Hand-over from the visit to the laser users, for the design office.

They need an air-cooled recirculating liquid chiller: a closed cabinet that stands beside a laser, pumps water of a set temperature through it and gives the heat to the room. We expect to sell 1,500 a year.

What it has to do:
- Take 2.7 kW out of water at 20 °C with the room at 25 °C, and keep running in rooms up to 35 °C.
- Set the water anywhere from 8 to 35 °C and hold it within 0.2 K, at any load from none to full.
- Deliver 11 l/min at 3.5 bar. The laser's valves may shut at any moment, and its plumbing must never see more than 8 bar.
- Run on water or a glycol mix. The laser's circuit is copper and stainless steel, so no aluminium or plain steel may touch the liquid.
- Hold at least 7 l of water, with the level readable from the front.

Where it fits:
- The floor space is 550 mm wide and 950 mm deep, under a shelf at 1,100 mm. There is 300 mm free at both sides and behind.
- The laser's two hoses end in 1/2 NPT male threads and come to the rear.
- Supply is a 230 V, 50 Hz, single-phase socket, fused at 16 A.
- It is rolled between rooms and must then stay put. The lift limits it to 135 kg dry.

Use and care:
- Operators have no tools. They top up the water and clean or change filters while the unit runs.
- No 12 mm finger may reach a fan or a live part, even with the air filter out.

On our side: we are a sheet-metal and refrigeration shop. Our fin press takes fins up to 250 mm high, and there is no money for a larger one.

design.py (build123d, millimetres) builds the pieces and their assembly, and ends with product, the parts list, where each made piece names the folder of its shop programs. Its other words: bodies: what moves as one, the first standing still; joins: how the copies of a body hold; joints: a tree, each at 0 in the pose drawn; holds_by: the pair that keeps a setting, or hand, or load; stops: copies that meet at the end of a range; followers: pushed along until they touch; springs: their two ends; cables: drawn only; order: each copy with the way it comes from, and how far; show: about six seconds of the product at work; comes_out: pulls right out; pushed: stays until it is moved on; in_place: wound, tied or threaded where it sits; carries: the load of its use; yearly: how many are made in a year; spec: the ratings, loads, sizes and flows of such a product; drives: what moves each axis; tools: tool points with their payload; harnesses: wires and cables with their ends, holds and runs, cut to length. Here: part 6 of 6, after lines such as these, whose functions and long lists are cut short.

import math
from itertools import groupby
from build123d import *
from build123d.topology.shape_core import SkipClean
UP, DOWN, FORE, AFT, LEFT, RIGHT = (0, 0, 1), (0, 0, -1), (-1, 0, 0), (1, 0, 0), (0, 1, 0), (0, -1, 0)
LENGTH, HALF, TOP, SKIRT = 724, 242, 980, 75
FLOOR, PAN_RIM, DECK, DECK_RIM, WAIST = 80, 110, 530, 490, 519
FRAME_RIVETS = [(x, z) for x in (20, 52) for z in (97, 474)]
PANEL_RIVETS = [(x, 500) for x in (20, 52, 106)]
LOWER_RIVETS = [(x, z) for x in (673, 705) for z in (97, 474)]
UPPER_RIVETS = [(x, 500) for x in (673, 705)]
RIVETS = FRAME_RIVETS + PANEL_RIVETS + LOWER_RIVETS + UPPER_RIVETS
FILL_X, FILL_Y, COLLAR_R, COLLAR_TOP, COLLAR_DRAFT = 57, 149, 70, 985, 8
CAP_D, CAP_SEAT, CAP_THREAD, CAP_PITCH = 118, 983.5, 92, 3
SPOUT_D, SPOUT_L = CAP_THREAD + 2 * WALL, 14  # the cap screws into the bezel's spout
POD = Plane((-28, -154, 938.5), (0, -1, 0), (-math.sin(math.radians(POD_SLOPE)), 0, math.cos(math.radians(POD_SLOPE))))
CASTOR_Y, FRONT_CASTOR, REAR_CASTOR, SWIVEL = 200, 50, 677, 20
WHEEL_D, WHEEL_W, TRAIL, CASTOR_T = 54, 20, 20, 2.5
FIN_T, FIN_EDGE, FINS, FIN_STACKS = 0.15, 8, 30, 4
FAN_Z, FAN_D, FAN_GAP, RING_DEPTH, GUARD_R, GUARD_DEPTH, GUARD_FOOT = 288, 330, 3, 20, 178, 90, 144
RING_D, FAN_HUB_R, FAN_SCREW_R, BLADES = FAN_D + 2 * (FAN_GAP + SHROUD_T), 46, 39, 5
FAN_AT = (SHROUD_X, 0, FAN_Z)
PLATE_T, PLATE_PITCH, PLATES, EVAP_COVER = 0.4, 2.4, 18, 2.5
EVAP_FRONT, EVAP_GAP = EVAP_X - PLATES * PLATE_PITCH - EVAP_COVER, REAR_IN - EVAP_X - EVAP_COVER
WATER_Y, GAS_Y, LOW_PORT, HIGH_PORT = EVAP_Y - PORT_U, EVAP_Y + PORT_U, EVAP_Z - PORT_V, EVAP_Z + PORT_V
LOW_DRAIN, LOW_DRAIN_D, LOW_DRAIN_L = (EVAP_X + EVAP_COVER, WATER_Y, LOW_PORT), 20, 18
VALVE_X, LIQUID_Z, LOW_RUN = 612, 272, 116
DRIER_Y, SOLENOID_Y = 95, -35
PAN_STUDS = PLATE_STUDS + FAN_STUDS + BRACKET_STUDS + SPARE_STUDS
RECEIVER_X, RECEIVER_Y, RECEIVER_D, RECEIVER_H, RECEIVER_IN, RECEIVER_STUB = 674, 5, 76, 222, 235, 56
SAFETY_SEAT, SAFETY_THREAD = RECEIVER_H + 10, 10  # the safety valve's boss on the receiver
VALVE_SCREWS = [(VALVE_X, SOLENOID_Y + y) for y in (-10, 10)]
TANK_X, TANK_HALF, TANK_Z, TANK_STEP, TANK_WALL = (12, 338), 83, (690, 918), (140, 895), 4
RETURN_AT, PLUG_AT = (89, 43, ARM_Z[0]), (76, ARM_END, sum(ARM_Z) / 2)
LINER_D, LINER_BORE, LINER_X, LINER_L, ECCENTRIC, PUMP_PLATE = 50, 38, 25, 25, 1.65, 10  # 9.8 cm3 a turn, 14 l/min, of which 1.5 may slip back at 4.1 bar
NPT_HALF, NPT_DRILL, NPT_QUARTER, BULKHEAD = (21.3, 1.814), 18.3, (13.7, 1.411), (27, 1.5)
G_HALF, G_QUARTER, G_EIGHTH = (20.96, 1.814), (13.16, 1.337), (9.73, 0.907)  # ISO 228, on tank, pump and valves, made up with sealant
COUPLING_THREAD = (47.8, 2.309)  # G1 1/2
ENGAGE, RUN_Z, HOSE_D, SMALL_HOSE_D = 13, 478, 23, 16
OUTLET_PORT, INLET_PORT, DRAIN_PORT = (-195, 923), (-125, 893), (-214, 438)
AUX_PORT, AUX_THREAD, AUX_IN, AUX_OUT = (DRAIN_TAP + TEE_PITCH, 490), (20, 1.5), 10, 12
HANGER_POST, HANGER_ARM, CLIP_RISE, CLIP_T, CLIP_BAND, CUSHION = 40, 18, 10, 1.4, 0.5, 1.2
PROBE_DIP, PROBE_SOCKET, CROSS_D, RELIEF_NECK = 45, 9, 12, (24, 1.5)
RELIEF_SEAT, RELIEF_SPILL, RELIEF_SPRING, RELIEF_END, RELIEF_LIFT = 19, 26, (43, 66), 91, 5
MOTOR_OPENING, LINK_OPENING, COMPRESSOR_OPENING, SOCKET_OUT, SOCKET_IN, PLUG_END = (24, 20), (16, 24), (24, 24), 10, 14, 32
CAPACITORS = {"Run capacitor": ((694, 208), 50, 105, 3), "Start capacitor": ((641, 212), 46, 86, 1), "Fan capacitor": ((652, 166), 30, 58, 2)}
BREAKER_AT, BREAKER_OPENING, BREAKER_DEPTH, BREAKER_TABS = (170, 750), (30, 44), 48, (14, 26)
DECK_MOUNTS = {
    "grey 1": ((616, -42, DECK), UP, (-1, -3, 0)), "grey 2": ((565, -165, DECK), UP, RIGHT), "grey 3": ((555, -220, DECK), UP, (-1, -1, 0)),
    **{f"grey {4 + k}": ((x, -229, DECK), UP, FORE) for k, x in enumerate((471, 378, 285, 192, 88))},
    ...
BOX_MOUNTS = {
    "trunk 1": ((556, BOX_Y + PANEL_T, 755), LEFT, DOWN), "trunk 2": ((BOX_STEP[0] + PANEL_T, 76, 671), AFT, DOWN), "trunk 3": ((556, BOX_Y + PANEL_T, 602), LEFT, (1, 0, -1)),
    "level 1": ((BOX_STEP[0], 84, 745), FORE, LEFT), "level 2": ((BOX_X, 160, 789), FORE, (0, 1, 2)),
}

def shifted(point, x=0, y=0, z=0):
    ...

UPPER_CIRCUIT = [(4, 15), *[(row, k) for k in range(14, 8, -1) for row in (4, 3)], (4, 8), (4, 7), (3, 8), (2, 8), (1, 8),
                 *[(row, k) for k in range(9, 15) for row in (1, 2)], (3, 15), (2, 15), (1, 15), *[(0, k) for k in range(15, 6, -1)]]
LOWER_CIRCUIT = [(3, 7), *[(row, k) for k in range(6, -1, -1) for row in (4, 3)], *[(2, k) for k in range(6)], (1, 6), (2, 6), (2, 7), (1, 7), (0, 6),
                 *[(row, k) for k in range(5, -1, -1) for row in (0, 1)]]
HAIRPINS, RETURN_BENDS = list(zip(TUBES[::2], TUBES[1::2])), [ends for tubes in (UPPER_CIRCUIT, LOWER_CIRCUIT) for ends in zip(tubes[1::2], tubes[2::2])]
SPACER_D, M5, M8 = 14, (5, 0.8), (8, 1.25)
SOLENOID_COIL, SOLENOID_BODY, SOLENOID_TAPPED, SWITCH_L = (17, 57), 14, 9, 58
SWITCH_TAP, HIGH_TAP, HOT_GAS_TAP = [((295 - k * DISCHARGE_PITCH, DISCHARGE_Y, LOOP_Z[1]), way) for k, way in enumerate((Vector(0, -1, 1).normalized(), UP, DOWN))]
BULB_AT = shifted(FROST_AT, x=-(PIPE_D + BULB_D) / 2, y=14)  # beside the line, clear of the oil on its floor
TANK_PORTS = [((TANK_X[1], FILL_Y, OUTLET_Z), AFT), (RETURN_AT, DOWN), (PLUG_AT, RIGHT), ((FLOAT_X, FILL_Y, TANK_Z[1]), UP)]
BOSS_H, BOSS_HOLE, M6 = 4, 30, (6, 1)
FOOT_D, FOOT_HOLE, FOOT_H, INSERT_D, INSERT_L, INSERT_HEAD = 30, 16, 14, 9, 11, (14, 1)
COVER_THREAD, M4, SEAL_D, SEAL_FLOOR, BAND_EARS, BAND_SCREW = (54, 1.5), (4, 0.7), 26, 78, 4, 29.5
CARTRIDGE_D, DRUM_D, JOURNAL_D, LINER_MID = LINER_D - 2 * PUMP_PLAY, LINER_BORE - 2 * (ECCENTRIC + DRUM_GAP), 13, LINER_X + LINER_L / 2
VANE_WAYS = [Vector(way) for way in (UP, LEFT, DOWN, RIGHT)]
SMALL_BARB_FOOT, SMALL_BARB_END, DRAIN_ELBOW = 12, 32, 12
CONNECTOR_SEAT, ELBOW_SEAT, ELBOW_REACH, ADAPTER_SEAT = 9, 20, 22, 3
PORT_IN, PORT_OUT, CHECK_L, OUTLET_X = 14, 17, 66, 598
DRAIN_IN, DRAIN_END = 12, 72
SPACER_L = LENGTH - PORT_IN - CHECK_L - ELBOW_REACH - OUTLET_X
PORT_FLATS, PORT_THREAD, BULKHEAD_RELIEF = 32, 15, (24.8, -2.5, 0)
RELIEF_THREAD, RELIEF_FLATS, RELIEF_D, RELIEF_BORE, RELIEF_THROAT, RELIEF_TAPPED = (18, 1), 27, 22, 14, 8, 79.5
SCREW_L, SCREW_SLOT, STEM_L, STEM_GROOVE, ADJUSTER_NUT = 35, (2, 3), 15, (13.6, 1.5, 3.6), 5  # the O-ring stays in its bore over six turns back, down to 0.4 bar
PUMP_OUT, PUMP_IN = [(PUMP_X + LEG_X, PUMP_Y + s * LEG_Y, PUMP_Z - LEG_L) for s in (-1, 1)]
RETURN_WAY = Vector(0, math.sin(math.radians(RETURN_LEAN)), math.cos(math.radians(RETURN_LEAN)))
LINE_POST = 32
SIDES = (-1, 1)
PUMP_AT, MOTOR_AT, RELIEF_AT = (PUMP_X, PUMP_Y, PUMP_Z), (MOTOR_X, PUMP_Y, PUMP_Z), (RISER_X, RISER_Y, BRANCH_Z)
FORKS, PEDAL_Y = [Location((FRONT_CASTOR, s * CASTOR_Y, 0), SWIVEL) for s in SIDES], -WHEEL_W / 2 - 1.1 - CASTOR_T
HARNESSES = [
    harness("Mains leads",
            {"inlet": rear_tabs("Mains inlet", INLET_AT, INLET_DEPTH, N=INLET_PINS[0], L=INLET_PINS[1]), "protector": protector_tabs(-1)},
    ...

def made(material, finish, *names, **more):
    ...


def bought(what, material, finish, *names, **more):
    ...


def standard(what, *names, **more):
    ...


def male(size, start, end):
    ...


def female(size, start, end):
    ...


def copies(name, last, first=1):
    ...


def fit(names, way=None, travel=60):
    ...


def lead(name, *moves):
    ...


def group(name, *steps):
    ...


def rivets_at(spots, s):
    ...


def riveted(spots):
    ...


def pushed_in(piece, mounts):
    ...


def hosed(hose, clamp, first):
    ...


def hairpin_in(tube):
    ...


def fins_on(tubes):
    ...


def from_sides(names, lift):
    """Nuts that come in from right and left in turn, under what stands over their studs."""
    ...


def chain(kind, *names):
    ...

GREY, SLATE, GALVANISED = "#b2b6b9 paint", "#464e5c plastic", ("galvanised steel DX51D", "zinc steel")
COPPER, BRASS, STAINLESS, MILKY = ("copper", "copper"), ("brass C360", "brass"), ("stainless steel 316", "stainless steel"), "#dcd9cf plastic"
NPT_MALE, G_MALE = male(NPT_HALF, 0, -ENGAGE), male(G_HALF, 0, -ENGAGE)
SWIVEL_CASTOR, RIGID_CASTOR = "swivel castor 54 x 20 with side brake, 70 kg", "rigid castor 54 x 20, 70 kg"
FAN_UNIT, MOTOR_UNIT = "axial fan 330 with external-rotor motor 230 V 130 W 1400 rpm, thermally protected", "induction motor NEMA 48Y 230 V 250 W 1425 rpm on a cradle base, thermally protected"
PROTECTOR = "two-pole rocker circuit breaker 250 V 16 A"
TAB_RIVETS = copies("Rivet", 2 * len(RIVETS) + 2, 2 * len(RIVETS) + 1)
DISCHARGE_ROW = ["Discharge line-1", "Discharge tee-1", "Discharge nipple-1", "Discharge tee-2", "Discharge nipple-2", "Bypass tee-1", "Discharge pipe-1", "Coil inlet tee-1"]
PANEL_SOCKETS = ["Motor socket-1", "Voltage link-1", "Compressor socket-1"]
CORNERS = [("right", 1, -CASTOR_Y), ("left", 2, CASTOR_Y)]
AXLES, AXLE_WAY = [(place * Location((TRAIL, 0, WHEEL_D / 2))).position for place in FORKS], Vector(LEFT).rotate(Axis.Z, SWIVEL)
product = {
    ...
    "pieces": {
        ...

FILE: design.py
        **made("steel DC01", GREY, "Front frame", "Front panel", "Lower rear panel", "Upper rear panel", "Access screen", "Right cover", "Left cover"),
        **made("ABS V0", SLATE, "Fill bezel", threads=[female((CAP_THREAD, CAP_PITCH), *[(FILL_X, FILL_Y, CAP_SEAT - depth) for depth in (0, SPOUT_L)])]),
        **made("ABS V0", SLATE, "Control bezel"),
        **made("ABS", "#3b424d plastic", "Grille"),
        **made("PP", "#59626e plastic", "Fill cap", threads=[male((CAP_THREAD, CAP_PITCH), 0, 1 - SPOUT_L)]),
        **made("PET", "#525a6b plastic", "Overlay"),
        **made("silicone", "#d5dde0 plastic", "Dial key", "Power key"),

        **made("acrylic", "#1c1b22 plastic", "Display window"),
        **made("acrylic", "#9d9489 plastic", "Badge"),
        **made("foam", "#2b2a28 plastic", "Air filter"),
        **made("foam", "black rubber", "Jacket band", "Jacket front", "Jacket back"),
        **made("FR4", "green plastic", "Display board", "Control board"),
        **made("aluminium 1050-H14", "aluminium", "Fin stack"),
        **made(*COPPER, "Hairpin", set=True),
        **made(*COPPER, "Return bend", "Discharge line", "Liquid line", "Receiver line", "Hot gas line", "Feed line", "Suction line", "Process tube", "Liquid nipple", "Hot gas nipple",
               "Supply pipe", "Inlet pipe", "Branch pipe", "Return pipe", "Chilled pipe", "Cross nipple", "Spill pipe"),
        **made(*STAINLESS, "Channel plate", "Evaporator back", "Evaporator front", "Evaporator stub", "Pump rotor"),
        **made(*STAINLESS, "Evaporator spacer", threads=[female(M5, 0, EVAP_GAP)]),
        **made("HDPE", MILKY, "Tank"),
        **made("HDPE", MILKY, "Tank boss", threads=[female(G_HALF, BOSS_H, BOSS_H - ENGAGE)]),
        **made("HDPE", MILKY, "Tank foot", "Funnel"),
        **made("HDPE", "black plastic", "Tank lid"),
        **made("brass CC754S", "brass", "Pump body"),
        **made(*STAINLESS, "Vane pin"),
        **made("graphite", "#2e2e30 plastic", "Pump liner", "Pump bearing plate", "Pump vane"),
        **made(*COPPER, "Manifold"),
        **made(*BRASS, "Pump cover", "Drain coupling", "Drain cap", "Relief body", "Relief screw", "Relief cap"),
        **made("acetal (POM)", "white plastic", "Relief poppet"),
        **made("stainless steel 304", "stainless steel", "Relief spring"),
        **made(*COPPER, "Discharge nipple", "Discharge pipe", "Upper inlet leg", "Lower inlet leg", "Upper outlet leg", "Lower outlet leg", "Suction tail", "Close nipple", "Inlet riser"),
        **made(*STAINLESS, "Evaporator drain", threads=[female(G_QUARTER, 0, LOW_DRAIN_L)]),
        **made("aluminium 6061-T6", "aluminium", "Valve block"),
        **made("steel DC01", GREY, "Box stay"),

        **bought("hermetic piston compressor R407C 230 V 1500 W, 38 cm3, with internal overload protector and a 4-pole socket", "steel", "black paint", "Compressor", grams=31000),
        **bought(FAN_UNIT, "steel", "black paint", "Fan motor", grams=1500,
                 threads=[female(M4, *[spot.position + Vector(0, 0, GUARD_DEPTH - depth) for depth in (0, 10)]) for spot in PolarLocations(FAN_SCREW_R, 4)]),
        **bought(FAN_UNIT, "steel", "black paint", "Fan rotor", grams=1700),
        **bought("wire basket guard for a 330 fan", "steel", "black paint", "Fan guard"),
        **bought(MOTOR_UNIT, "steel", "#3d484c paint", "Pump motor", grams=5900),
        **bought(MOTOR_UNIT, "steel", "steel", "Motor shaft", grams=1800),
        **bought(SWIVEL_CASTOR, "steel", "zinc steel", "Swivel plate", "Swivel fork", "Brake pedal"),
        **bought(SWIVEL_CASTOR, "PA6", "#77726a plastic", "Front wheel"),
        **bought(RIGID_CASTOR, "steel", "zinc steel", "Rigid fork"),
        **bought(RIGID_CASTOR, "PA6", "#77726a plastic", "Rear wheel"),
        **bought("compressor mounting grommet 32 x 27, with head", "rubber EPDM", "black rubber", "Compressor grommet"),
        **bought("spacer sleeve 11 x 8.4 x 29", "steel", "zinc steel", "Grommet sleeve"),
        **bought("thermostatic expansion valve R407C 3.5 kW, pressure-limited to 7 bar suction, 5/16 x 5/8 solder", "brass", "stainless steel", "Expansion valve", grams=300),
        **bought("sensing bulb 9.5 x 60 of the expansion valve", *COPPER, "Valve bulb"),
        **bought("bulb clip 10 x 0.4", *COPPER, "Bulb strap", flexible=True),
        **bought("liquid sight glass 5/16 solder, 45 bar", "brass", "brass", "Sight glass", grams=110),
        **bought("filter drier 80 cm3, 5/16 solder, 45 bar", "steel", "black paint", "Filter drier", grams=380),
        **bought("two-hole saddle clip 58", "steel", "zinc steel", "Drier saddle"),
        **bought("upright liquid receiver 0.8 l, 45 bar, 5/16 solder, with a 1/4 NPT boss", "steel", "black paint", "Liquid receiver",
                 threads=[male(M8, 0, -12), female(NPT_QUARTER, SAFETY_SEAT, RECEIVER_H - 2)]),
        **bought("refrigerant safety valve 1/4 NPT, set to 34 bar", "brass", "brass", "Safety valve", grams=90, threads=[male(NPT_QUARTER, 0, -SAFETY_THREAD)]),
        **bought("solenoid valve for pulsed duty, 5/16 solder, Kv 0.5, 45 bar, normally closed, coil 24 V DC 10 W", "brass", "black plastic", "Hot gas valve", "Liquid valve", grams=380,
                 threads=[female(M4, *[(0, SOLENOID_BODY - depth, y - SOLENOID_Y) for depth in (0, SOLENOID_TAPPED)]) for _, y in VALVE_SCREWS]),
        **bought("high-pressure switch 28 bar, 1/4 solder", "brass", "brass", "Pressure switch", grams=50),
        **bought("low-pressure switch, opens at 3 bar and closes at 4.5, 1/4 solder", "brass", "brass", "Low pressure switch", grams=50),
        **bought("strap-on NTC thermistor 10 k", "PA6", "black plastic", "Suction sensor", grams=4),
        **bought("bulb clip 5 x 0.4", *COPPER, "Sensor strap", flexible=True),
        **bought("solder tee 12 x 12 x 1/4", *COPPER, "Discharge tee"),
        **bought("solder tee 12 x 12 x 5/16", *COPPER, "Bypass tee"),
        **bought("solder tee 5/8 x 5/8 x 5/16", *COPPER, "Feed tee"),
        **bought("solder tee 3/8 x 3/8 x 12", *COPPER, "Coil inlet tee"),
        **bought("solder tee 3/8 x 5/16 x 3/8", *COPPER, "Coil outlet tee"),
        **bought("solder tee 5/8 x 5/8 x 1/4", *COPPER, "Gas tee"),
        **bought("solder tee 5/8 x 5/8 x 3/8", *COPPER, "Water tee"),
        **bought("solder tee 5/8 x 5/8 x 12", *COPPER, "Supply tee"),
        **bought("access valve 1/4 SAE with cap", "brass", "brass", "Service port"),
        **bought("street elbow 5/8 solder", *COPPER, "Suction elbow", "Branch elbow"),
        **bought("tube cap 1/4 solder", *COPPER, "Tube cap"),
        **bought("closed-cell foam insulating tape 50 x 3, wound on", "foam", "black rubber", "Suction sleeve", "Feed sleeve", "Stub sleeve", "Hose sleeve"),
        **bought("closed-cell EPDM foam ring 134 x 119 x 3", "foam", "black rubber", "Lid gasket"),
        **bought("closed-cell EPDM foam ring 102 x 89 x 7", "foam", "black rubber", "Funnel seal"),
        **bought("closed-cell EPDM foam ring 110 x 96 x 11", "foam", "black rubber", "Spout seal"),
        **bought("filter bag 60 x 190, 100 micron, with ring", "felt", "white plastic", "Filter bag", grams=25),
        **bought("spin-weld elbow with 1/4 barb", "HDPE", MILKY, "Sight elbow"),
        **bought("clear PVC hose 9.5 x 6.4", "PVC", "clear", "Sight tube", flexible=True),
        **bought("float switch 24 V, G1/2", "PP", "white plastic", "Float switch", threads=[G_MALE]),
        **bought("Pt100 probe 3.2 with a G1/8 compression gland", "brass", "brass", "Temperature probe", threads=[male(G_EIGHTH, 0, -8)]),
        **bought("fitting bush 5/8 solder x G1/8 female", *COPPER, "Probe adapter", threads=[female(G_EIGHTH, 0, -PROBE_SOCKET)]),
        **bought("fitting plug 5/8 solder", *COPPER, "Manifold plug"),
        **bought("locknut M24 x 1.5", "brass", "brass", "Relief nut", threads=[female(RELIEF_NECK, 0, 6)]),
        **bought("knurled heat-set insert M6 x 11 with a head of 14", "brass", "brass", "Tank insert", threads=[female(M6, 0, INSERT_L)]),
        **bought("hexagon plug G1/4", "brass", "brass", "Drain plug", threads=[male(G_QUARTER, 0, -12)]),
        **bought("sealing washer 13.5 x 18 x 1.5", *COPPER, "Drain washer"),
        **bought("pressure transducer 10 bar 5 V, G1/4", "brass", "brass", "Pressure transducer", grams=70, threads=[male(G_QUARTER, 0, -10)]),
        **bought("sealed round plug, 3 poles", "PA6", "black plastic", "Transducer plug"),
        **bought("hexagon plug G1/2", "brass", "brass", "Tank plug", threads=[G_MALE]),
        **bought("hose barb G1/2 x 16", "brass", "brass", "Hose barb", threads=[G_MALE]),
        **bought("hose barb 3/8 solder x 9.5", "brass", "brass", "Small barb"),
        **bought("hose barb 5/8 solder x 16", "brass", "brass", "Riser barb"),
        **bought("swivel elbow G1/8 x 9.5 barb", "brass", "brass", "Drain elbow", threads=[male(G_EIGHTH, (DRAIN_ELBOW, 0, 0), (DRAIN_ELBOW + 6, 0, 0))]),
        **bought("compression connector G1/2 x 5/8", "brass", "brass", "Pump connector", threads=[G_MALE]),
        **bought("compression adapter 5/8 solder x 5/8", "brass", "brass", "Tube adapter"),
        **bought("compression elbow 1/2 NPT x 5/8", "brass", "brass", "Port elbow", threads=[male(NPT_HALF, (ELBOW_REACH, 0, 0), (ELBOW_REACH + ENGAGE, 0, 0))]),
        **bought("adapter 5/8 solder x G1/2 female", *COPPER, "Female adapter", threads=[female(G_HALF, 22, 7)]),
        **bought("anti-drainback check valve 1/2 NPT", "brass", "brass", "Check valve", threads=[NPT_MALE, female(NPT_HALF, CHECK_L, CHECK_L - ENGAGE - 1)]),
        **bought("hexagon extension 1/2 NPT", "brass", "brass", "Port extension", threads=[NPT_MALE, female(NPT_HALF, SPACER_L, SPACER_L - ENGAGE - 1)]),
        **bought("bulkhead coupling 1/2 NPT female", "brass", "brass", "Process port",
                 threads=[male(BULKHEAD, -PORT_IN, 0), female(NPT_HALF, PORT_OUT, PORT_OUT - PORT_THREAD), female(NPT_HALF, -PORT_IN, PORT_THREAD - PORT_IN)]),
        **bought("locknut M27 x 1.5", "brass", "brass", "Bulkhead nut", threads=[female(BULKHEAD, 0, 6)]),
        **bought("bulkhead connector 1/4 NPT female x 9.5 barb", "brass", "brass", "Auxiliary port", threads=[male(AUX_THREAD, 0, -AUX_IN), female(NPT_QUARTER, AUX_OUT, 0)]),
        **bought("locknut M20 x 1.5", "brass", "brass", "Auxiliary nut", threads=[female(AUX_THREAD, 0, 5)]),
        **bought("hexagon plug 1/4 NPT", "brass", "brass", "Auxiliary plug", threads=[male(NPT_QUARTER, 0, -9)]),
        **bought("nylon P-clip 16", "PA6", "black plastic", "Pipe clip", flexible=True),
        **bought("nylon P-clip 8", "PA6", "black plastic", "Line clip", flexible=True),
        **bought("P-clip 12 with a silicone cushion", "stainless steel", "stainless steel", "Discharge clip", flexible=True),
        **bought("P-clip 12 with a silicone cushion", "silicone", "black rubber", "Discharge cushion"),
        **bought("P-clip 8 with a silicone cushion", "stainless steel", "stainless steel", "Hot gas clip", flexible=True),
        **bought("P-clip 8 with a silicone cushion", "silicone", "black rubber", "Hot gas cushion"),
        **bought("hexagon spacer M4 x 32", "steel", "zinc steel", "Line post", threads=[female(M4, 0, LINE_POST)]),
        **bought("hexagon spacer M4 x 40", "steel", "zinc steel", "Hanger post", threads=[female(M4, 0, HANGER_POST)]),
        **bought("flat gasket 45 x 34 x 2.5", "rubber EPDM", "black rubber", "Drain gasket"),
        **bought("locknut M18 x 1", "brass", "brass", "Adjuster nut", threads=[female(RELIEF_THREAD, 0, ADJUSTER_NUT)]),
        **bought("mechanical face seal 12, carbon on ceramic, EPDM bellows", "stainless steel", "stainless steel", "Seal head", "Seal seat", grams=10),
        **bought("circlip DIN 471 12 x 1, stainless A4", *STAINLESS, "Shaft circlip", flexible=True),  # the face seal's ring lies in the water; all three are alike, against a mix-up
        **bought("circlip DIN 472 28 x 1.2", "spring steel", "blackened steel", "Bore circlip", flexible=True),
        **bought("V-band clamp 48", "stainless steel", "stainless steel", "Band clamp", flexible=True),
        **bought("reinforced hose 16 x 23, 17 bar", "rubber EPDM", "#8f8b80 plastic", "Return hose"),
        **bought("moulded elbow hose 16 x 23, 90 degrees", "rubber EPDM", "black rubber", "Suction hose"),
        **bought("reinforced hose 9.5 x 16, 17 bar", "rubber EPDM", "black rubber", "Drain hose", "Auxiliary hose"),
        **bought("nylon tube 5/8 x 1/2, natural, 13 bar at 40 C", "PA12", "#e6e8ec plastic", "Supply tube", "Return tube", flexible=True),
        **bought("tube support for a bore of 1/2", "brass", "brass", "Tube support"),
        **bought("ratchet hose clip 23", "PA6", "yellow plastic", "Hose clamp", flexible=True),
        **bought("ratchet hose clip 16", "PA6", "black plastic", "Small clamp", flexible=True),
        **bought("push-in cable tie mount for a 4.5 hole in 2 mm sheet", "PA6", "white plastic", "Deck mount", flexible=True),
        **bought("push-in cable tie mount for a 4.5 hole in 1.5 mm sheet", "PA6", "white plastic", "Box mount", flexible=True),
        **bought("snap bushing 52", "PA6", "black plastic", "Deck grommet", flexible=True),
        **bought("ball stud 6 with tapping thread", "steel", "zinc steel", "Ball stud", threads=[male((4, -1.4), 0, -9)]),
        **bought("spring clip for a ball stud 6", "spring steel", "blackened steel", "Stud catch", flexible=True),
        **bought("self-adhesive nylon J-clip 8 x 16", "PA6", "#d9c7a8 plastic", "Rail clip"),
        **bought("self-adhesive felt tape 11 x 68", "felt", "black rubber", "Cover pad"),
        **bought("countersunk blind rivet 4 x 8", "steel", "zinc steel", "Rivet", set=True),
        **bought("large washer 8.4 x 24 x 2", "steel", "zinc steel", "Compressor washer", "Motor washer"),
        **bought("large washer 3.2 x 14 x 1", "PA6", "black plastic", "Filter washer"),
        **bought("mounting rail 35 x 7.5", "steel", "zinc steel", "DIN rail"),
        **bought("contactor 230 V 18 A, coil 24 V DC 3 W", "PA6", "dark grey plastic", "Contactor", grams=480),
        **bought("power supply 230 V to 24 V 60 W", "PC", "grey plastic", "Power supply", grams=300),
        **bought("two-pole relay module 230 V 16 A, coil 24 V DC 0.5 W", "PA6", "#2a5d9f plastic", "Pump relay", grams=70),
        **bought("two-pole miniature circuit breaker 230 V 6 A, curve D", "PA6", "white plastic", "Branch breaker", grams=120),
        **bought("terminal block 6 x 4 mm2, bridged 1-4, 2-5 and 3-6", "PA6", "grey plastic", "Terminal block", grams=90),
        **bought("snap-in panel socket Mega-Fit 2x3", "PA6", "white plastic", "Motor socket"),
        **bought("plug Mega-Fit 2x3", "PA6", "white plastic", "Motor plug"),
        **bought("two-pole shrouded plug 24 V, for an optional refill valve", "PA6", "#173f8a plastic", "Option plug"),
        **bought("snap-in panel socket, 6 poles, with the link plug for 230 V that bridges 1-2-3 and 4-5-6", "PA6", "#d9d6a4 plastic", "Voltage link"),
        **bought("snap-in panel socket M23, 4 poles", "PA6", "black plastic", "Compressor socket", threads=[male((23, 1), SOCKET_OUT, 2.5)]),
        **bought("plug M23, 4 poles", "PA6", "black plastic", "Compressor plug", threads=[female((23, 1), 3, SOCKET_OUT)]),
        **bought("motor capacitor 40 uF 450 V", "aluminium", "aluminium", "Run capacitor", grams=230, threads=[male(M8, 0, -12)]),
        **bought("motor start capacitor 100 uF 330 V, with bleed resistor", "PP", "black plastic", "Start capacitor", grams=150, threads=[male(M8, 0, -12)]),
        **bought("potential start relay 230 V 35 A, picks up at 260 V", "PA6", "black plastic", "Start relay", grams=110),
        **bought("motor capacitor 4 uF 450 V", "PP", "white plastic", "Fan capacitor", grams=50, threads=[male(M8, 0, -12)]),
        **bought(PROTECTOR, "PA6", "black plastic", "Circuit protector", "Protector rocker"),
        **bought("snap-in mains inlet C20 250 V 16 A", "PA6", "black plastic", "Mains inlet"),
        # The screws of fan, guard, coil, clips, valve, tank and castors go in with thread-locking compound
        **standard("ISO7380 M5x10", "Cover screw", "Evaporator screw", finish="stainless steel"),
        **standard("ISO7045 M4x8", "Screen screw", "Bezel screw", "Fan plate screw", "Coil screw", "Fan motor screw", "Saddle screw", "Hanger screw",
                   "Line screw", "Stand screw", "Leg screw", "Box screw", "Rail screw", "Relay screw"),
        **standard("ISO7045 M4x30", "Valve screw"),
        **standard("ISO7045 M3x6", "Board screw"),
        **standard("TAPPING 2.9x9.5", "Display screw"),
        **standard("TAPPING 2.9x16", "Filter screw"),
        **standard("ISO4017 M6x10", "Castor bolt"),
        **standard("ISO4017 M6x12", "Guard bolt", "Tank bolt"),
        **standard("ISO7089 M6", "Tank washer"),
        **standard("ISO7089 M24", "Relief washer"),
        **bought("ISO4026 M4x12 A4", *STAINLESS, "Liner screw"),
        **standard("ISO7045 M4x16", "Band screw"),
        **standard("ISO10511 M4", "Band nut"),
        **bought("serrated flange nut DIN 6923 M5", "steel", "zinc steel", "Earth nut", "Plate nut", "Fan plate nut", "Bracket nut", threads=[female(M5, 0, 5)]),
        **bought("serrated flange nut DIN 6923 M8", "steel", "zinc steel", "Compressor nut", "Motor nut", "Capacitor nut", "Receiver nut", threads=[female(M8, 0, 8)]),
        **standard("CLINCH M6", "Castor nut", "Guard nut"),
        **standard("CLINCH M4", "Deck nut", "Rail nut"),
        **standard("STUD M8x45", "Compressor stud"),
        **standard("STUD M8x16", "Motor stud"),
        **standard("STUD M5x15", "Earth stud"),
        **standard("STUD M5x12", "Pan stud"),
        **standard("STANDOFF M3x8", "Standoff"),
        **standard("STANDOFF M4x8", "Coil standoff"),
        **standard("BEARING 6001", "Bearing inner", "Bearing outer"),
        **standard("ORING 46x2", "Cover seal"),
        **standard("ORING 13x1.5", "Stem seal", material="rubber EPDM"),
    },
    "bodies": {
        "frame": ["Floor pan-1"],
        "fan": ["Fan rotor-1"],
        "pump": ["Motor shaft-1", "Pump rotor-1", "Bearing inner-1", "Seal head-1", *copies("Shaft circlip", 3)],
        "first vane": ["Pump vane-1", "Vane pin-1", "Pump vane-3"],
        "second vane": ["Pump vane-2", "Vane pin-2", "Pump vane-4"],
        "poppet": ["Relief poppet-1"],
        "fill cap": ["Fill cap-1"],
        "drain cap": ["Drain cap-1", "Drain gasket-1"],
        "grille": ["Grille-1", "Air filter-1", *copies("Filter washer", 2), *copies("Filter screw", 2), *copies("Ball stud", 4)],
        "rocker": ["Protector rocker-1"],
        **{f"{corner} {body}": [f"{piece}-{k}"] for corner, k, _ in CORNERS
           for body, piece in (("fork", "Swivel fork"), ("pedal", "Brake pedal"), ("front wheel", "Front wheel"), ("rear wheel", "Rear wheel"))},
    },
    "joins": [
        *[[rivet, panel, "stake"] for panel, spots in (("Front frame-1", FRAME_RIVETS), ("Front panel-1", PANEL_RIVETS), ("Lower rear panel-1", LOWER_RIVETS),
                                                       ("Upper rear panel-1", UPPER_RIVETS), ("Floor pan-1", [p for p in RIVETS if p[1] < PAN_RIM]),
                                                       ("Deck-1", [p for p in RIVETS if p[1] > PAN_RIM])) for s in SIDES for rivet in rivets_at(spots, s)],
        *[[rivet, sheet, "stake"] for rivet in TAB_RIVETS for sheet in ("Front panel-1", "Deck-1")],
        *[[copy, sheet, "press"] for name, count, sheet in (("Castor nut", 16, "Floor pan-1"), ("Compressor stud", 4, "Compressor plate-1"), ("Motor stud", 4, "Deck-1"), ("Guard nut", 4, "Fan plate-1"),
                                                            ("Rail nut", 4, "Electrical box-1"), ("Standoff", 4, "Electrical box-1"), ("Earth stud", 2, "Electrical box-1"),
                                                            ("Pan stud", len(PAN_STUDS), "Floor pan-1"), ("Coil standoff", 4, "Floor pan-1"), ("Deck nut", 1, "Deck-1"))
          for copy in copies(name, count)],
        *[[copy, "Front frame-1", "snap"] for copy in copies("Stud catch", 4)],
        *[[copy, "Deck-1", "snap"] for copy in copies("Deck grommet", 2) + copies("Deck mount", len(DECK_MOUNTS))],
        *[[copy, "Electrical box-1", "snap"] for copy in (*PANEL_SOCKETS, *copies("Box mount", len(BOX_MOUNTS) + 1))],
        *[[copy, "Deck-1", "press"] for copy in copies("Earth stud", 5, 3)], ["Earth stud-6", "Electrical box-1", "press"], ["Earth stud-7", "Upper rear panel-1", "press"],
        ["Motor plug-1", "Motor socket-1", "snap"], ["Transducer plug-1", "Pressure transducer-1", "snap"],
        *[[copy, "Left cover-1", "glue"] for copy in copies("Cover pad", 2)],
        *[[copy, "Front panel-1", "glue"] for copy in ("Badge-1", "Rail clip-1")],
        *chain("snap", "Dial key-1", "Control bezel-1", "Power key-1"),
        *chain("glue", "Display window-1", "Overlay-1", "Control bezel-1"),
        # The hairpins slide in and are then expanded, which leaves them pressed into fins and end plates
        *[[hairpin_in(ends[0]), other, "press"] for ends in HAIRPINS for other in ("Left end plate-1", "Right end plate-1", *fins_on(ends))],
        # All pipe joints, of refrigerant and of water, are torch-brazed with silver alloy
        *[[f"Return bend-{n + 1}", hairpin_in(tube), "solder"] for n, ends in enumerate(RETURN_BENDS) for tube in ends],
        ["Fan ring-1", "Fan plate-1", "weld"],
        ["Box stay-1", "Upper rear panel-1", "weld"],  # three spot welds
        *chain("braze", "Evaporator back-1", *copies("Channel plate", PLATES), "Evaporator front-1"),
        *[[copy, "Evaporator front-1", "braze"] for copy in copies("Evaporator stub", 4)],
        *[[copy, "Evaporator back-1", "braze"] for copy in (*copies("Evaporator spacer", 2), "Evaporator drain-1")],
        *chain("glue", "Evaporator back-1", "Jacket back-1", "Jacket band-1", "Jacket front-1"),
        *[[copy, "Compressor-1", "snap"] for copy in copies("Compressor grommet", 4)],
        *chain("solder", "Evaporator stub-4", "Suction elbow-1", "Suction line-1", "Gas tee-1", "Close nipple-2", "Gas tee-2", "Suction tail-1", "Compressor-1", *DISCHARGE_ROW),
        *chain("solder", hairpin_in(UPPER_CIRCUIT[0]), "Upper inlet leg-1", "Coil inlet tee-1", "Lower inlet leg-1", hairpin_in(LOWER_CIRCUIT[0])),
        *chain("solder", hairpin_in(UPPER_CIRCUIT[-1]), "Upper outlet leg-1", "Coil outlet tee-1", "Lower outlet leg-1", hairpin_in(LOWER_CIRCUIT[-1])),
        *chain("solder", "Coil outlet tee-1", "Liquid line-1", "Liquid receiver-1", "Liquid nipple-3", "Sight glass-1", "Receiver line-1", "Filter drier-1",
               "Liquid nipple-2", "Liquid valve-1", "Liquid nipple-1", "Expansion valve-1", "Close nipple-1", "Feed tee-1", "Feed line-1", "Evaporator stub-3"),
        *chain("solder", "Bypass tee-1", "Hot gas line-1", "Hot gas valve-1", "Hot gas nipple-1", "Feed tee-1"),
        *[[branch, fitting, "solder"] for branch, fitting in (("Pressure switch-1", "Discharge tee-1"), ("Service port-1", "Discharge tee-2"), ("Service port-2", "Gas tee-1"),
                                                              ("Low pressure switch-1", "Gas tee-2"), ("Small barb-1", "Water tee-1"), ("Small barb-2", "Water tee-2"),
                                                              ("Probe adapter-1", "Supply tee-1"))],
        *chain("solder", "Compressor-1", "Process tube-1", "Tube cap-1"),
        *chain("clamp", "Valve bulb-1", "Bulb strap-1", "Suction line-1", "Sensor strap-1", "Suction sensor-1"), ["Drier saddle-1", "Filter drier-1", "clamp"],
        ["Suction sleeve-1", "Suction line-1", "glue"], ["Feed sleeve-1", "Feed line-1", "glue"], ["Hose sleeve-1", "Suction hose-1", "glue"],
        *[[sleeve, stub, "glue"] for sleeve, stub in zip(copies("Stub sleeve", 4), copies("Evaporator stub", 4))],
        # The tank's bosses, feet and elbows are spin-welded; the funnel is welded with hot gas
        *[[copy, "Tank-1", "weld"] for copy in (*copies("Tank boss", 4), *copies("Tank foot", 4), *copies("Sight elbow", 2), "Funnel-1")],
        *[[insert, foot, "press"] for insert, foot in zip(copies("Tank insert", 4), copies("Tank foot", 4))],  # pressed in hot
        ["Tank lid-1", "Tank-1", "snap"], ["Filter bag-1", "Funnel-1", "rests"],
        ["Lid gasket-1", "Tank lid-1", "press"], ["Funnel seal-1", "Funnel-1", "press"], ["Spout seal-1", "Fill bezel-1", "press"],  # stretched over the skirts
        *chain("press", "Sight elbow-1", "Sight tube-1", "Sight elbow-2"),
        ["Bearing inner-1", "Pump rotor-1", "press"], ["Seal head-1", "Pump rotor-1", "press"], ["Seal seat-1", "Pump body-1", "press"],
        *[[copy, "Pump rotor-1", "snap"] for copy in copies("Shaft circlip", 3)], ["Bore circlip-1", "Pump body-1", "snap"],
        *chain("clamp", "Pump body-1", "Band clamp-1", "Pump motor-1"),
        *chain("solder", "Supply pipe-1", "Supply tee-1", "Cross nipple-1", "Manifold-1", "Branch pipe-1", "Branch elbow-1", "Tube adapter-1"),
        *chain("solder", "Manifold-1", "Relief body-1", "Spill pipe-1", "Water tee-3"),
        *chain("solder", "Inlet pipe-1", "Water tee-1", "Close nipple-3", "Water tee-2", "Inlet riser-1", "Riser barb-1"),
        ["Pipe clip-1", "Supply pipe-1", "clamp"], ["Pipe clip-2", "Inlet riser-1", "clamp"], ["Line clip-1", "Liquid line-1", "clamp"],
        *chain("clamp", "Discharge clip-1", "Discharge cushion-1", "Discharge pipe-1"),
        *chain("clamp", "Hot gas clip-1", "Hot gas cushion-1", "Hot gas line-1", "Hot gas cushion-2", "Hot gas clip-2"),
        *chain("solder", "Evaporator stub-2", "Return pipe-1", "Water tee-3", "Close nipple-4", "Tube adapter-2"),
        *chain("solder", "Evaporator stub-1", "Chilled pipe-1", "Female adapter-1"),
        ["Manifold plug-1", "Manifold-1", "solder"],
        # The nuts of the compression fittings swage a ferrule onto the tube, and can be undone
        ["Pump connector-1", "Supply pipe-1", "crimp"], ["Pump connector-2", "Inlet pipe-1", "crimp"],
        *chain("crimp", "Tube adapter-1", "Supply tube-1", "Port elbow-1"),
        *chain("crimp", "Tube adapter-2", "Return tube-1", "Port elbow-2"),
        *chain("press", "Tube support-1", "Supply tube-1", "Tube support-2"), *chain("press", "Tube support-3", "Return tube-1", "Tube support-4"),
        *[join for clamp, hose, spigot in (("Hose clamp-1", "Suction hose-1", "Hose barb-1"), ("Hose clamp-2", "Suction hose-1", "Riser barb-1"),
                                           ("Hose clamp-3", "Return hose-1", "Hose barb-2"), ("Hose clamp-4", "Return hose-1", "Hose barb-3"),
                                           ("Small clamp-1", "Drain hose-1", "Drain elbow-1"), ("Small clamp-2", "Drain hose-1", "Small barb-1"),
                                           ("Small clamp-3", "Auxiliary hose-1", "Auxiliary port-1"), ("Small clamp-4", "Auxiliary hose-1", "Small barb-2"))
          for join in ([clamp, hose, "clamp"], [hose, spigot, "press"])],
        ["Drain gasket-1", "Drain cap-1", "glue"],
        *[[copy, "DIN rail-1", "snap"] for copy in ("Contactor-1", "Power supply-1")],
        *[[copy, "DIN rail-2", "snap"] for copy in ("Pump relay-1", "Branch breaker-1", "Terminal block-1")],
        *[[copy, "Upper rear panel-1", "snap"] for copy in ("Circuit protector-1", "Mains inlet-1")],
    ],
    "joints": [
        {"name": "fan", "type": "hinge", "on": "frame", "moves": "fan", "at": FAN_AT, "axis": FORE},
        {"name": "pump", "type": "hinge", "on": "frame", "moves": "pump", "at": PUMP_AT, "axis": AFT},
        {"name": "first vane", "type": "slide", "on": "pump", "moves": "first vane", "at": shifted(PUMP_AT, x=LINER_MID), "axis": UP, "range": [-2 * ECCENTRIC, 0]},
        {"name": "second vane", "type": "slide", "on": "pump", "moves": "second vane", "at": shifted(PUMP_AT, x=LINER_MID), "axis": LEFT, "range": [-ECCENTRIC, ECCENTRIC]},
        {"name": "relief", "type": "slide", "on": "frame", "moves": "poppet", "at": shifted(RELIEF_AT, x=RELIEF_SEAT), "axis": AFT, "range": [0, RELIEF_LIFT], "holds_by": "load"},
        {"name": "fill cap", "type": "screw", "on": "frame", "moves": "fill cap", "at": [FILL_X, FILL_Y, CAP_SEAT], "axis": UP, "pitch": CAP_PITCH, "range": [0, 1800], "comes_out": True},
        {"name": "drain cap", "type": "screw", "on": "frame", "moves": "drain cap", "at": [LENGTH + DRAIN_END, *DRAIN_PORT], "axis": AFT, "pitch": COUPLING_THREAD[1],
         "range": [0, 3060], "comes_out": True},
        {"name": "grille", "type": "slide", "on": "frame", "moves": "grille", "at": [0, 0, 300], "axis": FORE, "range": [0, 150], "comes_out": True, "holds_by": ["Stud catch-1", "Ball stud-1"]},
        {"name": "protector", "type": "hinge", "on": "frame", "moves": "rocker", "at": [LENGTH, *BREAKER_AT], "axis": LEFT, "range": [0, 24], "holds_by": ["Circuit protector-1", "Protector rocker-1"]},
        *[joint for corner, k, y in CORNERS for joint in (
            {"name": f"{corner} swivel", "type": "hinge", "on": "frame", "moves": f"{corner} fork", "at": [FRONT_CASTOR, y, 67], "axis": UP},
            {"name": f"{corner} front wheel", "type": "hinge", "on": f"{corner} fork", "moves": f"{corner} front wheel", "at": AXLES[k - 1], "axis": AXLE_WAY},
            {"name": f"{corner} brake", "type": "hinge", "on": f"{corner} fork", "moves": f"{corner} pedal", "at": AXLES[k - 1] + AXLE_WAY * PEDAL_Y, "axis": AXLE_WAY,
             "range": [0, 30], "holds_by": [f"Swivel fork-{k}", f"Brake pedal-{k}"]},
            {"name": f"{corner} rear wheel", "type": "hinge", "on": "frame", "moves": f"{corner} rear wheel", "at": [REAR_CASTOR, y, WHEEL_D / 2], "axis": LEFT})],
    ],
    "stops": [{"joint": "relief", "at": 0, "between": ["Relief poppet-1", "Relief body-1"]}, {"joint": "relief", "at": RELIEF_LIFT, "between": ["Relief poppet-1", "Relief screw-1"]},
              {"joint": "grille", "at": 0, "between": ["Grille-1", "Front frame-1"]}, {"joint": "fill cap", "at": 0, "between": ["Fill cap-1", "Fill bezel-1"]}],
    "followers": [{"joint": "first vane", "between": ["Pump vane-1", "Pump liner-1"], "pushed": True}, {"joint": "second vane", "between": ["Pump vane-2", "Pump liner-1"], "pushed": True}],
    "springs": [{"copy": "Relief spring-1", "from": ["poppet", shifted(RELIEF_AT, x=RELIEF_SPRING[0])], "to": ["frame", shifted(RELIEF_AT, x=RELIEF_SPRING[1])]}],
    "drives": [{"joint": "fan", "by": ["Fan motor-1", "Fan rotor-1"], "rated": 0.6, "peak": 1, "speed": 8400, "brake": False},
               {"joint": "pump", "by": ["Pump motor-1", "Motor shaft-1"], "rated": 1.67, "peak": 3.5, "speed": 8550, "brake": False}],
    "carries": [{"on": ["Tank-1"], "newtons": 100}],  # filled to the lid
    "tools": [{"on": "Tank-1", "at": [sum(TANK_X) / 2, FILL_Y, 770], "payload_kg": 7.2}],
    # Supplies: mains 230 V 11 A from the inlet, through the two-pole protector to the terminal block; 24 V 1.5 A from the power supply to the control board;
    #   5 V 0.2 A from the control board to the display board, by the display cable.
    # Compressor, 7.5 A: contactor, run capacitor, and a start capacitor that the potential relay drops once the motor runs.
    # Pump motor, 2.4 A, and fan, 0.6 A: 6 A branch breaker and pump relay; every mains wire that isn't behind it is 2.5 mm2. The motor harness reaches all three motors from the box's sockets.
    # Hot-gas and liquid valves, 24 V 0.4 A each, by the sensor harness, and the coils of contactor and relay, by the control leads: outputs of the control board.
    # Optional refill valve, 24 V 0.4 A, by the option leads: an output behind the board's fuse, on only while the float is down, and locked out after 30 s.
    # Probe, transducer, float switch and suction sensor: inputs of the control board, by the sensor harness; the board stops the compressor when the suction gas is under -1 C.
    #   The high- and low-pressure switches lie in series with the contactor's coil.
    # Earth: inlet to the deck, and from there by wire to terminal block, box and upper rear panel. The other panels and the covers are bonded by their rivets and screws, on masked seats.
    "harnesses": HARNESSES,
    "cables": [{"d": 2, "finish": "copper", "through": [["frame", [VALVE_X - 26, GAS_Y, LIQUID_Z], FORE], ["frame", [VALVE_X - 36, GAS_Y + 8, LIQUID_Z + 50], UP],
                                                        ["frame", BULB_AT, (1, 2, 1)]]}],  # the capillary, which comes joined to valve and bulb
    "order": [
        group("evaporator", fit("Evaporator back-1"), *[fit(copy, FORE) for copy in copies("Channel plate", PLATES)], fit("Evaporator front-1", FORE),
              fit(copies("Evaporator stub", 4), FORE), fit([*copies("Evaporator spacer", 2), "Evaporator drain-1"], AFT)),
        group("fan plate", fit("Fan plate-1"), fit("Fan ring-1", AFT), fit(copies("Guard nut", 4), FORE, 220)),
        group("fan unit", fit("Fan guard-1"), fit(["Fan motor-1", "Fan rotor-1"], FORE, 140), fit(copies("Fan motor screw", 4), AFT)),
        group("condenser", fit("Left end plate-1"), *[fit(copy, RIGHT, 120) for copy in copies("Fin stack", 2 * FIN_STACKS)], fit("Right end plate-1", RIGHT),
              fit(copies("Hairpin", len(HAIRPINS)), RIGHT, 430), fit(copies("Return bend", len(RETURN_BENDS)), LEFT),
              fit("Line post-1", LEFT), fit("Line screw-1", RIGHT), fit("@fan plate", AFT, 220),
              fit(copies("Fan plate screw", 6), AFT), fit("@fan unit", AFT), fit(copies("Guard bolt", 4), AFT, 140)),
        fit("Floor pan-1"),
        fit(copies("Castor nut", 16), UP), fit(copies("Pan stud", len(PAN_STUDS)) + copies("Coil standoff", 4), DOWN),
        group("compressor bed", fit("Compressor plate-1"), fit(copies("Compressor stud", 4), DOWN)), fit("@compressor bed", UP), fit(copies("Plate nut", 4), UP),
        *[fit([f"{piece}-{k}" for piece in unit], DOWN) for k in (1, 2) for unit in (("Swivel plate", "Swivel fork", "Brake pedal", "Front wheel"), ("Rigid fork", "Rear wheel"))],
        *[{"put": copies("Castor bolt", 16)[k::2], "path": [(0, 0, -10.5), (0, 40 * s, 0), (0, 0, -100)]} for k, s in enumerate(SIDES)],
        fit("@condenser", UP), fit(copies("Coil screw", 4), UP, 440), *from_sides(copies("Fan plate nut", 2), 32),
        fit(copies("Grommet sleeve", 4), UP), group("compressor", fit("Compressor-1"), fit(copies("Compressor grommet", 4), DOWN)), fit("@compressor", UP, 430),
        fit(copies("Compressor washer", 4), UP, 400), fit(copies("Compressor nut", 4), UP, 400),
        lead("Drier bracket-1", (0, 0, 30), (160, 0, 0)), fit(copies("Bracket nut", 2), UP, 180),

        group("lower rear", fit("Lower rear panel-1"), fit("Jacket back-1", FORE, 90), fit("@evaporator", FORE, 90), fit(copies("Evaporator screw", 2), AFT),
              fit("Drain coupling-1", AFT), fit("Bulkhead nut-3", FORE, 100), fit("Drain elbow-1", FORE, 100), fit("Drain washer-1", AFT, 90), fit("Drain plug-1", AFT, 100),
              *[fit(copy, FORE, 120) for copy in ("Feed line-1", "Suction elbow-1", "Return pipe-1", "Chilled pipe-1", "Female adapter-1", "Hose barb-3")],
              *[fit(copy, RETURN_WAY, 140) for copy in ("Water tee-3", "Close nipple-4", "Tube adapter-2")], lead("Spill pipe-1", (9, 0, 0), (0, -16, 0), (0, 0, 150)),
              *[lead(copy, (0, 0, 16), (-160, 0, 0)) for copy in ("Feed tee-1", "Close nipple-1", "Expansion valve-1")],
              *[fit(copy, LEFT, 400) for copy in ("Hot gas nipple-1", "Hot gas valve-1", "Liquid nipple-1", "Liquid valve-1", "Liquid nipple-2", "Filter drier-1")]),
        fit("@lower rear", AFT, 280),
        lead("Valve block-1", (0, 100, 0), (0, 0, 40), (0, 220, 0)), fit(copies("Valve screw", 2), DOWN, 120),
        fit("Liquid receiver-1", UP, 460), fit("Receiver nut-1", DOWN, 90),
        {"put": copies("Line post", 4, 2), "path": [(0, 0, 35), (0, 120, 0)]}, fit(copies("Line screw", 4, 2), DOWN, 90),
        group("discharge", fit(DISCHARGE_ROW[0]), *[fit(copy, FORE) for copy in DISCHARGE_ROW[1:]], fit("Upper inlet leg-1", UP), fit("Lower inlet leg-1", DOWN, 280),
              fit("Pressure switch-1", SWITCH_TAP[1], 120), fit("Service port-1", UP, 120), fit("Hot gas line-1", DOWN, 280)),
        fit("@discharge", LEFT, 280),
        group("liquid", fit("Coil outlet tee-1"), fit("Lower outlet leg-1", FORE), fit("Upper outlet leg-1", UP), fit("Liquid line-1", AFT)),
        lead("@liquid", (0, 8.3, 0), (10.5, 0, 18.5), (0, 20, 0), (0, 0, 450)),
        group("sight", fit("Receiver line-1"), fit("Sight glass-1", RIGHT), fit("Liquid nipple-3", RIGHT)), lead("@sight", (0, 9, 0), (0, 0, 280)), fit("Safety valve-1", UP, 240),
        {"put": ["Discharge cushion-1", *copies("Hot gas cushion", 2)], "in_place": "opened"}, {"put": ["Discharge clip-1", "Line clip-1", *copies("Hot gas clip", 2)], "in_place": "opened"},
        fit("Line screw-5", LEFT), {"put": copies("Line screw", 8, 6), "path": [(0, 0, 30), (0, 120, 0)]},
        fit("Drier saddle-1", UP, 280), fit(copies("Saddle screw", 2), UP, 280),
        fit("Auxiliary port-1", AFT), lead("Auxiliary nut-1", (-60, 0, 0), (0, 0, 80)), fit("Auxiliary plug-1", AFT, 100),
        lead("Process tube-1", (10, 0, 0), (0, 0, 320)), lead("Tube cap-1", (-1.5, 0, -11), (0, -120, 0)),
        group("vapour", fit("Suction line-1"), *[fit(copy, DOWN) for copy in ("Gas tee-1", "Close nipple-2", "Gas tee-2", "Suction tail-1")],
              fit(["Service port-2", "Low pressure switch-1"], LEFT)),
        fit("@vapour", UP, 340), lead("Suction sensor-1", (4, 0, 0), (0, 0, 120)), {"put": ["Sensor strap-1"], "in_place": "wound"},
        lead("Valve bulb-1", (-12, 0, 0), (0, 0, 120)), {"put": ["Bulb strap-1"], "in_place": "wound"},
        {"put": ["Suction sleeve-1", "Feed sleeve-1"], "in_place": "wound"},
        {"put": ["Jacket band-1"], "in_place": "wound"}, {"put": ["Jacket front-1"], "in_place": "opened"}, {"put": copies("Stub sleeve", 4), "in_place": "wound"},
        fit("Front frame-1", FORE, 100), fit(copies("Stud catch", 4), FORE),
        group("rotor", fit("Pump rotor-1"), *[fit(pin, way) for pin, way in zip(copies("Vane pin", 2), VANE_WAYS)], fit("Pump bearing plate-1", AFT, 80), fit("Shaft circlip-1", AFT, 80)),
        group("pump head", fit("Pump body-1"), fit(["Seal seat-1", "Seal head-1"], FORE, 130),
              *[fit(copy, FORE, 130) for copy in ("@rotor", "Pump liner-1", copies("Pump vane", 4), "Pump bearing plate-2")],
              group("pump lid", fit("Pump cover-1"), fit("Cover seal-1", AFT)), fit("@pump lid", FORE), fit("Liner screw-1", DOWN),
              fit("Shaft circlip-2", AFT), fit(["Bearing inner-1", "Bearing outer-1"], AFT), fit(["Shaft circlip-3", "Bore circlip-1"], AFT)),
        group("supply", fit("Manifold-1"), fit("Branch pipe-1", FORE), fit("Branch elbow-1", FORE), fit("Tube adapter-1", UP), fit("Manifold plug-1", DOWN),
              fit("Cross nipple-1", RIGHT), fit("Supply tee-1", RIGHT), fit("Supply pipe-1", DOWN), fit("Probe adapter-1", UP, 90)),
        group("suction", fit("Inlet pipe-1"), *[fit(copy, LEFT) for copy in ("Water tee-1", "Close nipple-3", "Water tee-2", "Inlet riser-1")],
              fit("Riser barb-1", UP), fit(copies("Small barb", 2), AFT)),
        group("reservoir", fit("Tank-1"), *[fit(f"Tank boss-{k + 1}", way, 240) for k, (_, way) in enumerate(TANK_PORTS)], fit(copies("Tank foot", 4), DOWN),
              fit(copies("Tank insert", 4), DOWN), fit(copies("Sight elbow", 2), FORE), {"put": ["Sight tube-1"], "in_place": "threaded"},
              group("funnel", fit("Funnel-1"), fit("Funnel seal-1", DOWN)), fit("@funnel", UP, 90),
              group("tank lid", fit("Tank lid-1"), fit("Lid gasket-1", DOWN)), fit("@tank lid", UP, 90),
              *[fit(copy, way, 260) for copy, (_, way) in zip(("Hose barb-1", "Hose barb-2", "Tank plug-1", "Float switch-1"), TANK_PORTS)]),
        group("tank on stand", fit("Tank stand-1"), fit("Stand leg-1", DOWN, 170), fit(copies("Leg screw", 3), LEFT), fit("@reservoir", UP),
              *[{"put": copies(piece, 4), "path": [(0, 0, -25), (400, 0, 0)]} for piece in ("Tank washer", "Tank bolt")]),
        group("electrics", fit("Electrical box-1"), fit([*copies("Standoff", 4), "Earth stud-6"], RIGHT), fit(copies("Earth stud", 2), LEFT, 200), fit(copies("Rail nut", 4), FORE),
              *pushed_in("Box mount", BOX_MOUNTS), fit(PANEL_SOCKETS, RIGHT),
              fit("Control board-1", LEFT, 200), fit(copies("Board screw", 4), LEFT, 200), fit(copies("DIN rail", 2), AFT, 260), fit(copies("Rail screw", 4), AFT, 260),
              *[fit(copy, AFT, 260) for copy in ("Contactor-1", "Power supply-1", "Pump relay-1", "Branch breaker-1", "Terminal block-1")]),
        group("deck", fit("Deck-1"), fit([*copies("Motor stud", 4), "Deck nut-1", *copies("Earth stud", 5, 3)], DOWN, 120), fit(copies("Deck grommet", 2), UP), *pushed_in("Deck mount", DECK_MOUNTS),
              fit(["Pump motor-1", "Motor shaft-1"], UP),
              *from_sides(copies("Motor washer", 4), 11.5), *from_sides(copies("Motor nut", 4), 9.2),
              fit("@pump head", FORE, 330), {"put": ["Band clamp-1"], "in_place": "opened"}, fit("Band screw-1", RIGHT, 120), fit("Band nut-1", LEFT, 420),
              fit(copies("Pump connector", 2), DOWN, 120),
              fit("@supply", DOWN, 200), fit("@suction", DOWN, 140), fit("Relief body-1", AFT),
              fit(copies("Hanger post", 2), DOWN, 100), fit(copies("Hanger screw", 2), UP, 160), {"put": copies("Pipe clip", 2), "in_place": "opened"}, fit(copies("Hanger screw", 4, 3), DOWN),
              fit("@tank on stand", UP, 180), fit(copies("Stand screw", 4), DOWN, 100),
              fit("@electrics", UP, 470), fit(copies("Box screw", 2), DOWN, 100),
              fit([*[f"{name}-1" for name in CAPACITORS], "Start relay-1"], UP, 480), fit(copies("Capacitor nut", len(CAPACITORS)), DOWN, 100),
              fit("Relay screw-1", UP, 480)),
        fit("@deck", UP, 120), fit(["Temperature probe-1", "Pressure transducer-1"], UP, 160),  # the relief valve's bare body comes down over the spill pipe, and is brazed first
        *riveted(FRAME_RIVETS + LOWER_RIVETS),
        group("upper rear", fit("Upper rear panel-1"), fit("Box stay-1", FORE), fit("Earth stud-7", AFT), fit("Access screen-1", AFT), fit(copies("Screen screw", 4), AFT),
              fit(copies("Process port", 2), AFT), fit(copies("Bulkhead nut", 2), FORE, 90), fit("Check valve-1", FORE, 90), fit("Port extension-1", FORE), fit(copies("Port elbow", 2), FORE, 140),
              fit(["Circuit protector-1", "Protector rocker-1"], AFT), fit("Mains inlet-1", AFT)),
        lead("@upper rear", (0, 0, 32), (160, 0, 0)), fit(copies("Box screw", 4, 3), AFT), lead("Box mount-6", (0, 30, 0), (0, 0, 90), (-60, 0, 0), (0, 180, 0)),
        lead("Front panel-1", (0, 0, 32), (-160, 0, 0)), *riveted(PANEL_RIVETS + UPPER_RIVETS), fit(TAB_RIVETS, UP, 20), fit("Badge-1", FORE), fit("Rail clip-1", UP),
        *[fit(f"Relief {piece}-1", AFT, 150) for piece in ("washer", "nut", "poppet", "spring")],
        group("adjuster", fit("Relief screw-1"), fit("Stem seal-1", FORE)), *[fit(copy, AFT, 150) for copy in ("@adjuster", "Adjuster nut-1", "Relief cap-1")],
        *hosed("Suction hose-1", "Hose clamp", 1), *hosed("Return hose-1", "Hose clamp", 3), *hosed("Drain hose-1", "Small clamp", 1),
        *hosed("Auxiliary hose-1", "Small clamp", 3), *[fit(copy, way, 40) for copy, way in zip(copies("Tube support", 4), (UP, DOWN, RETURN_WAY, DOWN))],
        {"put": ["Supply tube-1", "Return tube-1"], "in_place": "threaded"}, {"put": ["Hose sleeve-1"], "in_place": "wound"},
        group("pod", fit("Control bezel-1"), *[fit(copy, POD.z_dir) for copy in ("Overlay-1", "Dial key-1", "Power key-1")], fit("Display window-1", -POD.z_dir, 120),
              fit("Display board-1", -POD.z_dir, 120), fit(copies("Display screw", 4), -POD.z_dir, 120)),
        group("filler", fit("Fill bezel-1"), fit("Spout seal-1", DOWN, 110)), fit("@filler", UP, 120), fit("@pod", UP, 120), fit(copies("Bezel screw", 4), UP),
        fit("Option plug-1", UP, 200), lead("Transducer plug-1", (0, 0, 20), (0, -80, 0)),
        *[lead(copy, (0, -60, 0), (0, 0, 420)) for copy in ("Motor plug-1", "Compressor plug-1", *copies("Earth nut", 2))],
        *[lead(copy, (0, 0, 120), (-50, 0, 0), (0, 150, 0)) for copy in copies("Earth nut", 5, 3)],
        lead("Earth nut-6", (0, 60, 0), (0, 0, 70), (0, 160, 0)), lead("Earth nut-7", (-60, 0, 0), (0, 0, 60), (0, 170, 0)),
        group("left cover", fit("Left cover-1"), fit(copies("Cover pad", 2), RIGHT)),
        lead("@left cover", (15, 0, 0), (0, 2, 0), (0, 0, 8), (0, 12, 0), (0, 0, 40), (0, 300, 0)), fit("Right cover-1", RIGHT, 280),
        fit(copies("Cover screw", 8), RIGHT), fit(copies("Cover screw", 16, 9), LEFT), fit(copies("Cover screw", 18, 17), UP),
        fit("Filter bag-1", UP, 270), fit("Fill cap-1", UP),
        group("drain lid", fit("Drain cap-1"), fit("Drain gasket-1", FORE)), fit("@drain lid", AFT),
        group("air intake", fit("Grille-1"), fit("Air filter-1", AFT), fit(copies("Filter washer", 2), AFT), fit(copies("Filter screw", 2), AFT), fit(copies("Ball stud", 4), AFT)),
        fit("@air intake", FORE),
    ],
    "show": [
        {"move": {"fill cap": 1800, "grille": 150}, "seconds": 1.5},
        {"move": {"fill cap": 0, "grille": 0}, "seconds": 1.5},
        {"move": {"protector": 24, "right brake": 30, "left brake": 30}, "seconds": 0.5},
        {"move": {"fan": 1440, "pump": 1440}, "seconds": 3, "steady": True},
    ],
    "spec": {
        "size": [None, 488, 987],
        "grams": 120000,
        "volts": 230, "watts": 2100, "bar": 6.9, "range_c": [5, 40], "rpm": 1425,
        "mates": [["Process port-1", "1/2 NPT"], ["Process port-2", "1/2 NPT"]],
        "wetted": ["Tank-1", "Pump body-1", "Pump rotor-1", "Pump liner-1", "Shaft circlip-1", "Liner screw-1", "Supply pipe-1", "Supply tube-1", "Inlet pipe-1", "Manifold-1", "Stem seal-1",
                   *copies("Channel plate", PLATES), *copies("Process port", 2)],
        "meets": ["water", "ethylene glycol"],
        "loads": [{"in": "Hairpin-1", "bar": 38}, {"in": "Discharge line-1", "bar": 38}, {"in": "Liquid receiver-1", "bar": 38}, {"in": "Channel plate-9", "bar": 30},
                  {"in": "Pump body-1", "bar": 6.9}, {"in": "Supply pipe-1", "bar": 6.9}, {"in": "Supply tube-1", "bar": 6.9}],
        "hot": {"Discharge line-1": 80},
        "flows": [{"of": "water", "bar": 4.1, "in": shifted(PUMP_OUT, z=5), "out": [LENGTH + PORT_OUT - 3, *OUTLET_PORT], "bore": 10},
                  {"of": "water", "bar": 0.5, "in": [LENGTH + PORT_OUT - 3, *INLET_PORT], "out": shifted(RETURN_AT, z=-BOSS_H)}],
    },
}
